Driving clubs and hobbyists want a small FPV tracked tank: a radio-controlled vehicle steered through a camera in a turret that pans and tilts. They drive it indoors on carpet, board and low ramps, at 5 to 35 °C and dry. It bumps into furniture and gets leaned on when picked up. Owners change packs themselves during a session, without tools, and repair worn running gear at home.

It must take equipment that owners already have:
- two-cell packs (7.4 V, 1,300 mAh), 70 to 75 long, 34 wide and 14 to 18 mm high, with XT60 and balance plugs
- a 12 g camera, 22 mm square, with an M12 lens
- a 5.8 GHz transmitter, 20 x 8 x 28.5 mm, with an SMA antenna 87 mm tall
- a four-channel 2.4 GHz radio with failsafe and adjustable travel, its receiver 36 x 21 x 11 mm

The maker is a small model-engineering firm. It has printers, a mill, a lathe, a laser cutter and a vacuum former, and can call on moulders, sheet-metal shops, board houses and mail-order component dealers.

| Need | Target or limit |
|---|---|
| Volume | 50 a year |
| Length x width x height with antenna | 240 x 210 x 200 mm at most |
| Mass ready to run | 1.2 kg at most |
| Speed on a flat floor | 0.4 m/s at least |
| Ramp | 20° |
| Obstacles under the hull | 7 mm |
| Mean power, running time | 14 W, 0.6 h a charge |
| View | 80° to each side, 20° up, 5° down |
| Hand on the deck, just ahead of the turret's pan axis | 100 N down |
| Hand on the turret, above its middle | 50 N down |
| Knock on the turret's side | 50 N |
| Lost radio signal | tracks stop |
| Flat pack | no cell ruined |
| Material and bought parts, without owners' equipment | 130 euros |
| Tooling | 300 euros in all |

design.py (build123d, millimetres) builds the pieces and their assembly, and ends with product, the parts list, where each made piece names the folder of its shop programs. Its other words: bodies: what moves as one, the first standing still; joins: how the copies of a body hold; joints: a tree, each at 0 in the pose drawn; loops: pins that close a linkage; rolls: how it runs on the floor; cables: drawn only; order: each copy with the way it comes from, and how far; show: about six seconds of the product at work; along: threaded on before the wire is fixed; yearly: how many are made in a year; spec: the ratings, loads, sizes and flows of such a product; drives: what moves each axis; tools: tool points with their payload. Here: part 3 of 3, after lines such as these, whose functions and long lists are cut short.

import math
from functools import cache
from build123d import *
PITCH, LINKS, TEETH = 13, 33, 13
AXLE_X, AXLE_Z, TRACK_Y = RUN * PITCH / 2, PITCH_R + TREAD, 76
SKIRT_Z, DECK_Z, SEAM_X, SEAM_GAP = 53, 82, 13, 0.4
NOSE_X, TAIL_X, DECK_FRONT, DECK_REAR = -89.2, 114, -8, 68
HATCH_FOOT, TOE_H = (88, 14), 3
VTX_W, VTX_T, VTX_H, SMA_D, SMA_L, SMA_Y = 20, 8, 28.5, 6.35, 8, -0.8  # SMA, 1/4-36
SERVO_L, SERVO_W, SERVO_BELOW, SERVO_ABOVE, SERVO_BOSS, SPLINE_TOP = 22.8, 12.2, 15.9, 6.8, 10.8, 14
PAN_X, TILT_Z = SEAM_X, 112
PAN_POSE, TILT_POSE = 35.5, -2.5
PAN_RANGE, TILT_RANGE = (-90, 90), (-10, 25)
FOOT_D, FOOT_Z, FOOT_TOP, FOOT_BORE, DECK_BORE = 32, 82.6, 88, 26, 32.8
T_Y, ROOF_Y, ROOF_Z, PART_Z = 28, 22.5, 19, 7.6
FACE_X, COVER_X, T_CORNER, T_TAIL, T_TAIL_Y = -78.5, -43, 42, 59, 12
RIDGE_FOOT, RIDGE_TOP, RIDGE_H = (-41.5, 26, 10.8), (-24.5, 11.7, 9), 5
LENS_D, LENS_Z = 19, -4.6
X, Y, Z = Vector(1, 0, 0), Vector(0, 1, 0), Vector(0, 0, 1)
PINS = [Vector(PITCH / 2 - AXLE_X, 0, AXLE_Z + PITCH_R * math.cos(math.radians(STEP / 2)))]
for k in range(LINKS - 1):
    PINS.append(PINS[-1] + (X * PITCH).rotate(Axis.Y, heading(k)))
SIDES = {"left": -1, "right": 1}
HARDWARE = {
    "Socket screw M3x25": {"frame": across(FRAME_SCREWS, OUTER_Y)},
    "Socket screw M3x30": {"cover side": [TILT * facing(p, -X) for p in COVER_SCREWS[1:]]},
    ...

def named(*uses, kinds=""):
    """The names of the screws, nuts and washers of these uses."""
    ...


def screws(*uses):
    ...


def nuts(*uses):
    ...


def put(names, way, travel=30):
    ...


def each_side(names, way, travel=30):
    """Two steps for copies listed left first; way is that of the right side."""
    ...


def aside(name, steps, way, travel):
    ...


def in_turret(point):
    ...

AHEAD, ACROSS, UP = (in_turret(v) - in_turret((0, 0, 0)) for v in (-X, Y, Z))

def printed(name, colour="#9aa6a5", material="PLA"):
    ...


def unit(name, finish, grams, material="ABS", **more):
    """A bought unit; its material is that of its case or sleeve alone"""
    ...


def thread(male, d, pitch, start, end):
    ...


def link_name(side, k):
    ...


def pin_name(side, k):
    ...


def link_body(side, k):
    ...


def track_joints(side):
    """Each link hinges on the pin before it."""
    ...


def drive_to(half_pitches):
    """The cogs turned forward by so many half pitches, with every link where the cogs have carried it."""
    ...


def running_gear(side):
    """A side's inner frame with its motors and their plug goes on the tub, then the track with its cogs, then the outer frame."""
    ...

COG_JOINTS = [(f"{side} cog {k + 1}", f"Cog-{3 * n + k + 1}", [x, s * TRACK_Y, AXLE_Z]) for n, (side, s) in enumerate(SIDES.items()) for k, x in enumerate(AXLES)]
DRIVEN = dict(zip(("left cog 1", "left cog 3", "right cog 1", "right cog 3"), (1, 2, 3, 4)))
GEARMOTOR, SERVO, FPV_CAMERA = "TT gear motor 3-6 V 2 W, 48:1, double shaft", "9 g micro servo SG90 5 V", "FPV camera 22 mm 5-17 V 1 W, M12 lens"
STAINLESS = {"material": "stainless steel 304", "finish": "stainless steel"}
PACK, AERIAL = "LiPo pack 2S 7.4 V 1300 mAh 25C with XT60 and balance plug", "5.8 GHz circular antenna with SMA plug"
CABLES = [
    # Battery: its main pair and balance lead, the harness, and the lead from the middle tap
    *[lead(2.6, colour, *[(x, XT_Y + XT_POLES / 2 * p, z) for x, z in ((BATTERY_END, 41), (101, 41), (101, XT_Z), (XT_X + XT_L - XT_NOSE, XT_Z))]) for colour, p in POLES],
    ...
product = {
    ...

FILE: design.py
    "pieces": {
        **{k: v for name in ("Hull tub", "Nose underside", "Bottom stiffener", "Forward shell", "Hatch", "Hatch retainer", "Receiver strap", "Outer frame",
                             "Pan mount", "Tilt servo mount", "Tilt table", "Horn restraint", "Turret bottom", "Turret top", "Camera cover") for k, v in printed(name).items()},
        **printed("Track link", "#232323"), **printed("Cog", "#232323"),
        **printed("Inner frame", material="PETG"), **printed("Aft shell", material="ASA"),
        "Power board": {"folder": "power_board", "material": "FR4", "finish": "green plastic"},
        "Track pin": {"bought": "hinge pin 2 x 35 with a straight knurl at one end", "grams": 0.87, **STAINLESS},
        "Pivot pin": {"bought": "ISO2338 3x12", **STAINLESS},
        "Magnet": {"bought": "MAGNET 6x3"},
        "Gearmotor": unit(GEARMOTOR, "#e8c21a plastic", 28),
        "Gearmotor shaft": unit(GEARMOTOR, "white plastic", 1.2, "acetal (POM)"),
        "Thermal cut-out": unit("bimetal thermal cut-out 65 °C, 5 A, normally closed, self-resetting, 20 x 7.5 x 3.5, insulated case", "black plastic", 1, "PA6"),
        "Servo": unit(SERVO, "#2440b0 plastic", 8.7),
        "Servo output": unit(SERVO, "white plastic", 0.3, "acetal (POM)", threads=[thread(False, 2, 0.4, [0, 0, SPLINE_TOP], [0, 0, SPLINE_TOP - 5])]),
        "Pan horn": unit("two-arm horn for a 20-tooth micro spline", "white plastic", 0.4, "PA6"),
        "Tilt horn": unit("one-arm horn for a 20-tooth micro spline", "white plastic", 0.3, "PA6"),
        "Camera": unit(FPV_CAMERA, "black plastic", 7, threads=[thread(False, 12, 0.5, [0, 0, 4], [0, 0, -3])]),
        "Lens": unit(FPV_CAMERA, "#151515 plastic", 5, threads=[thread(True, 12, 0.5, [0, 0, -2], [0, 0, 8])]),
        "Camera plug": unit("plug, 6 ways at 1.25, keyed", "white plastic", 0.2, "PA6"),
        "Video transmitter": unit("5.8 GHz video transmitter 25/200/600 mW, 6-24 V 2 W, SMA socket", "black plastic", 9,
                                  threads=[thread(True, SMA_D, 0.706, [0, SMA_Y, VTX_H + 2], [0, SMA_Y, VTX_H + 2 + SMA_L])]),
        "Antenna nut": unit(AERIAL, "brass", 3, "brass C360", threads=[thread(False, SMA_D, 0.706, [0, 0, 0], [0, 0, 6])]),
        "Antenna": unit(AERIAL, "#1c1c1c plastic", 9),
        "Receiver": unit("2.4 GHz receiver, 4 channels, 5 V, with failsafe", "black plastic", 7),
        "Servo plug": unit("servo plug, 3 pins at 2.54, keyed", "black plastic", 0.4, "PA6"),
        "Speed controller": unit("brushed speed controller 20 A 2S, no brake, low-voltage cut-off, BEC 5 V 2 A", "#b02020 plastic", 9, "PVC"),
        "Foam tape": unit("double-sided foam tape 1 mm", "dark grey plastic", 0.2, "foam"),
        "Foam pad": unit("self-adhesive foam pad 20 x 6 x 2", "dark grey plastic", 0.05, "foam"),
        "Battery pad": unit("self-adhesive soft foam strip 12 x 10, 40 long, one end skived", "dark grey plastic", 0.15, "foam"),
        "End pad": unit("self-adhesive soft foam strip 12 x 10, 20 long", "dark grey plastic", 0.1, "foam"),
        "Motor socket": unit("snap-in panel socket, 2 ways at 3.0, 5 A, keyed", "black plastic", 1, "PA6"),
        "Motor plug": unit("plug, 2 ways at 3.0, 5 A, keyed", "black plastic", 0.5, "PA6"),
        "Battery": unit(PACK, "#2a2a2e plastic", 72, "PVC"),
        "Battery plug": unit("XT60 female 60 A on the pack's lead", "#f0b820 plastic", 3.5, "PA6"),
        "Balance plug": unit("JST XH balance plug on the pack's lead", "white plastic", 0.3, "PA6"),
        "Balance socket": unit("JST XH socket, 3 ways, on a lead", "white plastic", 0.5, "PA6"),
        "Battery socket": unit("XT60E-M male 60 A, shrouded, with panel flange", "#f0b820 plastic", 4.5, "PA6"),
        **{kind: {"bought": f"{'ISO4762' if 'Socket' in kind else 'ISO7380' if 'Button' in kind else 'ISO7045'} {kind.split()[-1]}", **STAINLESS} for kind in HARDWARE if " screw M" in kind},
        "Washer M3": {"bought": "small washer M3, 6 x 0.5 (ISO 7092)", "grams": 0.1, **STAINLESS},
        "Lock nut M2": {"bought": "ISO10511 M2", **STAINLESS},
        "Lock nut M3": {"bought": "ISO10511 M3", **STAINLESS},
    },
    "bodies": {
        "hull": ["Hull tub-1"],
        **{name: [cog] + [f"Gearmotor shaft-{DRIVEN[name]}" for _ in range(name in DRIVEN)] for name, cog, _ in COG_JOINTS},
        "turret foot": ["Tilt servo mount-1", "Servo output-1", "Pan horn-1", "Servo-2", *named("pan horn", "tilt servo")],
        "turret": ["Tilt table-1", "Pivot pin-1", "Servo output-2", "Tilt horn-1", "Horn restraint-1", "Turret bottom-1", "Turret top-1", "Camera cover-1", "Camera-1", "Lens-1", "Camera plug-1", "Foam pad-2",
                   *named("tilt horn", "clamp", "table", "roof", "tail", "cover", "cover top", "cover side")],
        **{link_body(side, k): [link_name(side, k), pin_name(side, k)] for side in SIDES for k in range(LINKS)},
    },
    "joins": [
        *[[pin_name(side, k), link_name(side, k), "press"] for side in SIDES for k in range(LINKS)],
        *[[f"Magnet-{k}", "Hull tub-1" if k < 3 else "Hatch-1", "glue"] for k in (1, 2, 3, 4)],
        ["Magnet-1", "Magnet-3", "magnet"], ["Magnet-2", "Magnet-4", "magnet"],
        ["Hatch retainer-1", "Hull tub-1", "glue"], ["Video transmitter-1", "Aft shell-1", "glue"],
        *[[f"Foam tape-{k}", other, "glue"] for k in (1, 2) for other in ("Hull tub-1", f"Speed controller-{k}")],
        *[[f"Foam pad-{k}", f"{on}-1", "glue"] for k, on in enumerate(("Receiver strap", "Turret bottom"), 1)],
        ["Battery pad-1", "Bottom stiffener-1", "glue"], ["End pad-1", "Bottom stiffener-1", "glue"],
        *[[f"Thermal cut-out-{k}", f"Gearmotor-{k}", "glue"] for k in (1, 2, 3, 4)],
        ["Pivot pin-1", "Tilt table-1", "press"], *[[f"Motor socket-{k}", "Hull tub-1", "snap"] for k in (1, 2)],
        *[[f"Servo plug-{k}", "Receiver-1", "press"] for k in (1, 2, 3, 4)], *[[f"Motor plug-{k}", f"Motor socket-{k}", "press"] for k in (1, 2)],
        ["Battery plug-1", "Battery socket-1", "press"], ["Camera plug-1", "Camera-1", "press"], ["Balance plug-1", "Balance socket-1", "press"],
        ["Balance socket-1", "Aft shell-1", "rests"],
    ],

    "joints": [
        # The servos' end points are set on the handset; a degree beyond each end of the tilt the table meets a stop, before the turret meets the deck
        {"name": "pan", "type": "hinge", "on": "hull", "moves": "turret foot", "at": [PAN_X, 0, FOOT_Z], "axis": [0, 0, 1], "range": [a - PAN_POSE for a in PAN_RANGE]},
        {"name": "tilt", "type": "hinge", "on": "turret foot", "moves": "turret", "at": [PAN_X, 0, TILT_Z], "axis": ACROSS, "range": [a - TILT_POSE for a in TILT_RANGE]},
        *[{"name": name, "type": "hinge", "on": "hull", "moves": name, "at": at, "axis": [0, -1, 0]} for name, _, at in COG_JOINTS],
        *track_joints("left"), *track_joints("right"),
    ],
    "loops": [{"between": [link_body(side, -2), link_body(side, -1)], "at": PINS[-1] + Y * s * TRACK_Y, "axis": [0, 1, 0]} for side, s in SIDES.items()],
    "rolls": {"along": [-1, 0, 0], "wheels": [[name, cog] for name, cog, _ in COG_JOINTS], "driven_by": "left cog 1"},
    "drives": [
        *[{"joint": name, "by": [f"Gearmotor-{k}", f"Gearmotor shaft-{k}"], "rated": 0.04, "peak": 0.08, "speed": 1200} for name, k in DRIVEN.items()],
        *[{"joint": name, "by": [f"Servo-{k}", f"Servo output-{k}"], "rated": 0.06, "peak": 0.16, "speed": 500} for name, k in (("pan", 1), ("tilt", 2))],
    ],
    "tools": [{"on": "Lens-1", "at": in_turret((FACE_X, 0, LENS_Z)), "payload_kg": 0}],  # it carries only its camera
    "cables": CABLES,
    "order": [
        put("Hull tub-1", Z),
        *each_side(nuts("post"), -Y, 8), *[put(nuts("mount")[k::2], -s * Y, 10) for k, s in enumerate((-1, 1))], *each_side(nuts("rear deck"), -Y, 10),
        *[put(nuts("board")[k::2], -s * Y, 10) for k, s in enumerate((-1, 1))],
        put("Magnet-1, Magnet-2", X), put("Hatch retainer-1", -Z), *each_side(["Motor socket-1", "Motor socket-2"], -Y, 12),
        *aside("cradle", [put("Bottom stiffener-1", Z), put(nuts("stiffener"), Y, 10), put("Battery pad-1", Z, 40), put("End pad-1", X, 10)], Z, 70), put(screws("stiffener"), -Z),
        *each_side(["Foam tape-1", "Foam tape-2"], -Y, 10), *each_side(["Speed controller-1", "Speed controller-2"], -Y, 10),
        put("Power board-1", Z, 50), put(screws("board"), Z, 50),
        *aside("nose", [put("Nose underside-1", Z), *each_side(nuts("nose"), -Y, 8), *each_side(nuts("front deck"), -Y, 10)], -X, 30), *each_side(screws("nose"), Y),
        *running_gear("left"), *running_gear("right"),
        *aside("pan stage", [put("Pan mount-1", Z), put("Servo-1, Servo output-1", Z, 40), put(screws("pan servo"), Z), *[{"put": [nut], "path": [Z * -3.5, X * s * 25]} for s, nut in zip((-1, 1), nuts("pan servo"))],
                             put("Pan horn-1", Z), put(screws("pan horn"), Z)], Z, 30),
        put(screws("mount"), Z),
        # The tilt servo's and the camera's leads are threaded through the foot and the pan mount while the tub is open
        *aside("tilt stage", [
            put("Tilt servo mount-1", Z), put(nuts("tilt servo")[:1], Z, 40), put("Servo-2, Servo output-2", ACROSS), put(screws("tilt servo"), ACROSS),
            {"put": nuts("tilt servo")[1:], "path": [ACROSS * -3.5, Z * 10]}, put("Tilt horn-1", ACROSS),
            *aside("table", [put("Tilt table-1", UP), *[put(nuts("roof")[k::2], s * ACROSS, 10) for k, s in enumerate((-1, 1))]], UP, 30),
            put("Pivot pin-1", -ACROSS), put(screws("tilt horn"), ACROSS),
            {"group": "restraint", "steps": [put("Horn restraint-1", UP), put(nuts("clamp"), -ACROSS)]}, {"put": ["@restraint"], "path": [ACROSS * -2, UP * 30]},
            put(screws("clamp"), ACROSS),
            *aside("belly", [put("Turret bottom-1", UP), put(nuts("table")[:1], -AHEAD, 8), put(nuts("table")[1:], AHEAD, 8), put(nuts("tail"), -AHEAD, 8), put(nuts("cover")[1:], UP, 20)], -UP, 60),
            put(screws("table"), UP)], Z, 30),
        # The two decks slide on from the ends and close over the foot's flange. The aft deck's three leads and the camera's are plugged into the board in between
        *aside("aft deck", [put("Aft shell-1", Z), *each_side(nuts("socket"), Y, 16), put("Battery socket-1", X, 50), put(screws("socket"), X, 50),
                            put("Balance socket-1", X, 50), put("Video transmitter-1", Z, 40)], X, 80),
        put(screws("rear deck"), Z),
        *aside("fore deck", [put("Forward shell-1", Z), put(nuts("strap"), X, 10), put("Receiver-1", -Z),
                             *aside("strap", [put("Receiver strap-1", -Z), put("Foam pad-1", Z)], -Z, 30), put(screws("strap"), -Z),
                             put([f"Servo plug-{k}" for k in (1, 2, 3, 4)], X, 8)], -X, 110),
        put(named("front deck", kinds="washer"), Z), put(screws("front deck"), Z), put(screws("mid deck"), Z, 70),
        *aside("roof", [put("Turret top-1", UP), put(nuts("cover")[:1], ACROSS, 10)], UP, 20), put(screws("roof", "tail"), UP),
        put("Foam pad-2", AHEAD),
        *aside("eye", [put("Camera cover-1", AHEAD), put("Camera-1, Lens-1", -AHEAD, 40), put("Camera plug-1", -AHEAD)], AHEAD, 30), put(screws("cover top", "cover side"), AHEAD, 40),
        put("Antenna-1, Antenna nut-1", Z, 10),
        put("Battery-1", X, 80), put("Balance plug-1", X), put("Battery plug-1", X),
        {"group": "tail", "steps": [put("Hatch-1", X), put("Magnet-3, Magnet-4", -X)]}, {"put": ["@tail"], "path": [Z * TOE_H, X * 40]},
    ],
    "show": [
        *[drive_to(n) for n in range(1, TEETH + 1)],
        {"move": {"pan": 70 - PAN_POSE, "tilt": TILT_RANGE[1] - TILT_POSE}, "seconds": 0.8},
        {"move": {"pan": -70 - PAN_POSE, "tilt": 10}, "seconds": 1.2},
        {"move": {"pan": -PAN_POSE, "tilt": -6}, "seconds": 0.7},
        {"move": {"pan": 0, "tilt": 0}, "seconds": 0.5},
        *[drive_to(n) for n in reversed(range(TEETH))],
    ],
    "spec": {"grams": 900, "size": [211, 188, 175], "volts": 7.4, "watts": 14, "run_hours": 0.6,
             # A hand that leans on the deck or the turret, and a knock on the turret's side; the tank itself tips at about 8 N
             "loads": [{"on": "Forward shell-1", "newtons": 100, "way": -Z, "at": [DECK_FRONT, 0, DECK_Z]},
                       {"on": "Turret top-1", "newtons": 50, "way": -Z, "at": in_turret((0, 0, ROOF_Z + RIDGE_H))},
                       {"on": "Turret bottom-1", "newtons": 50, "way": ACROSS, "at": in_turret((0, -T_Y, 0))}]},
}
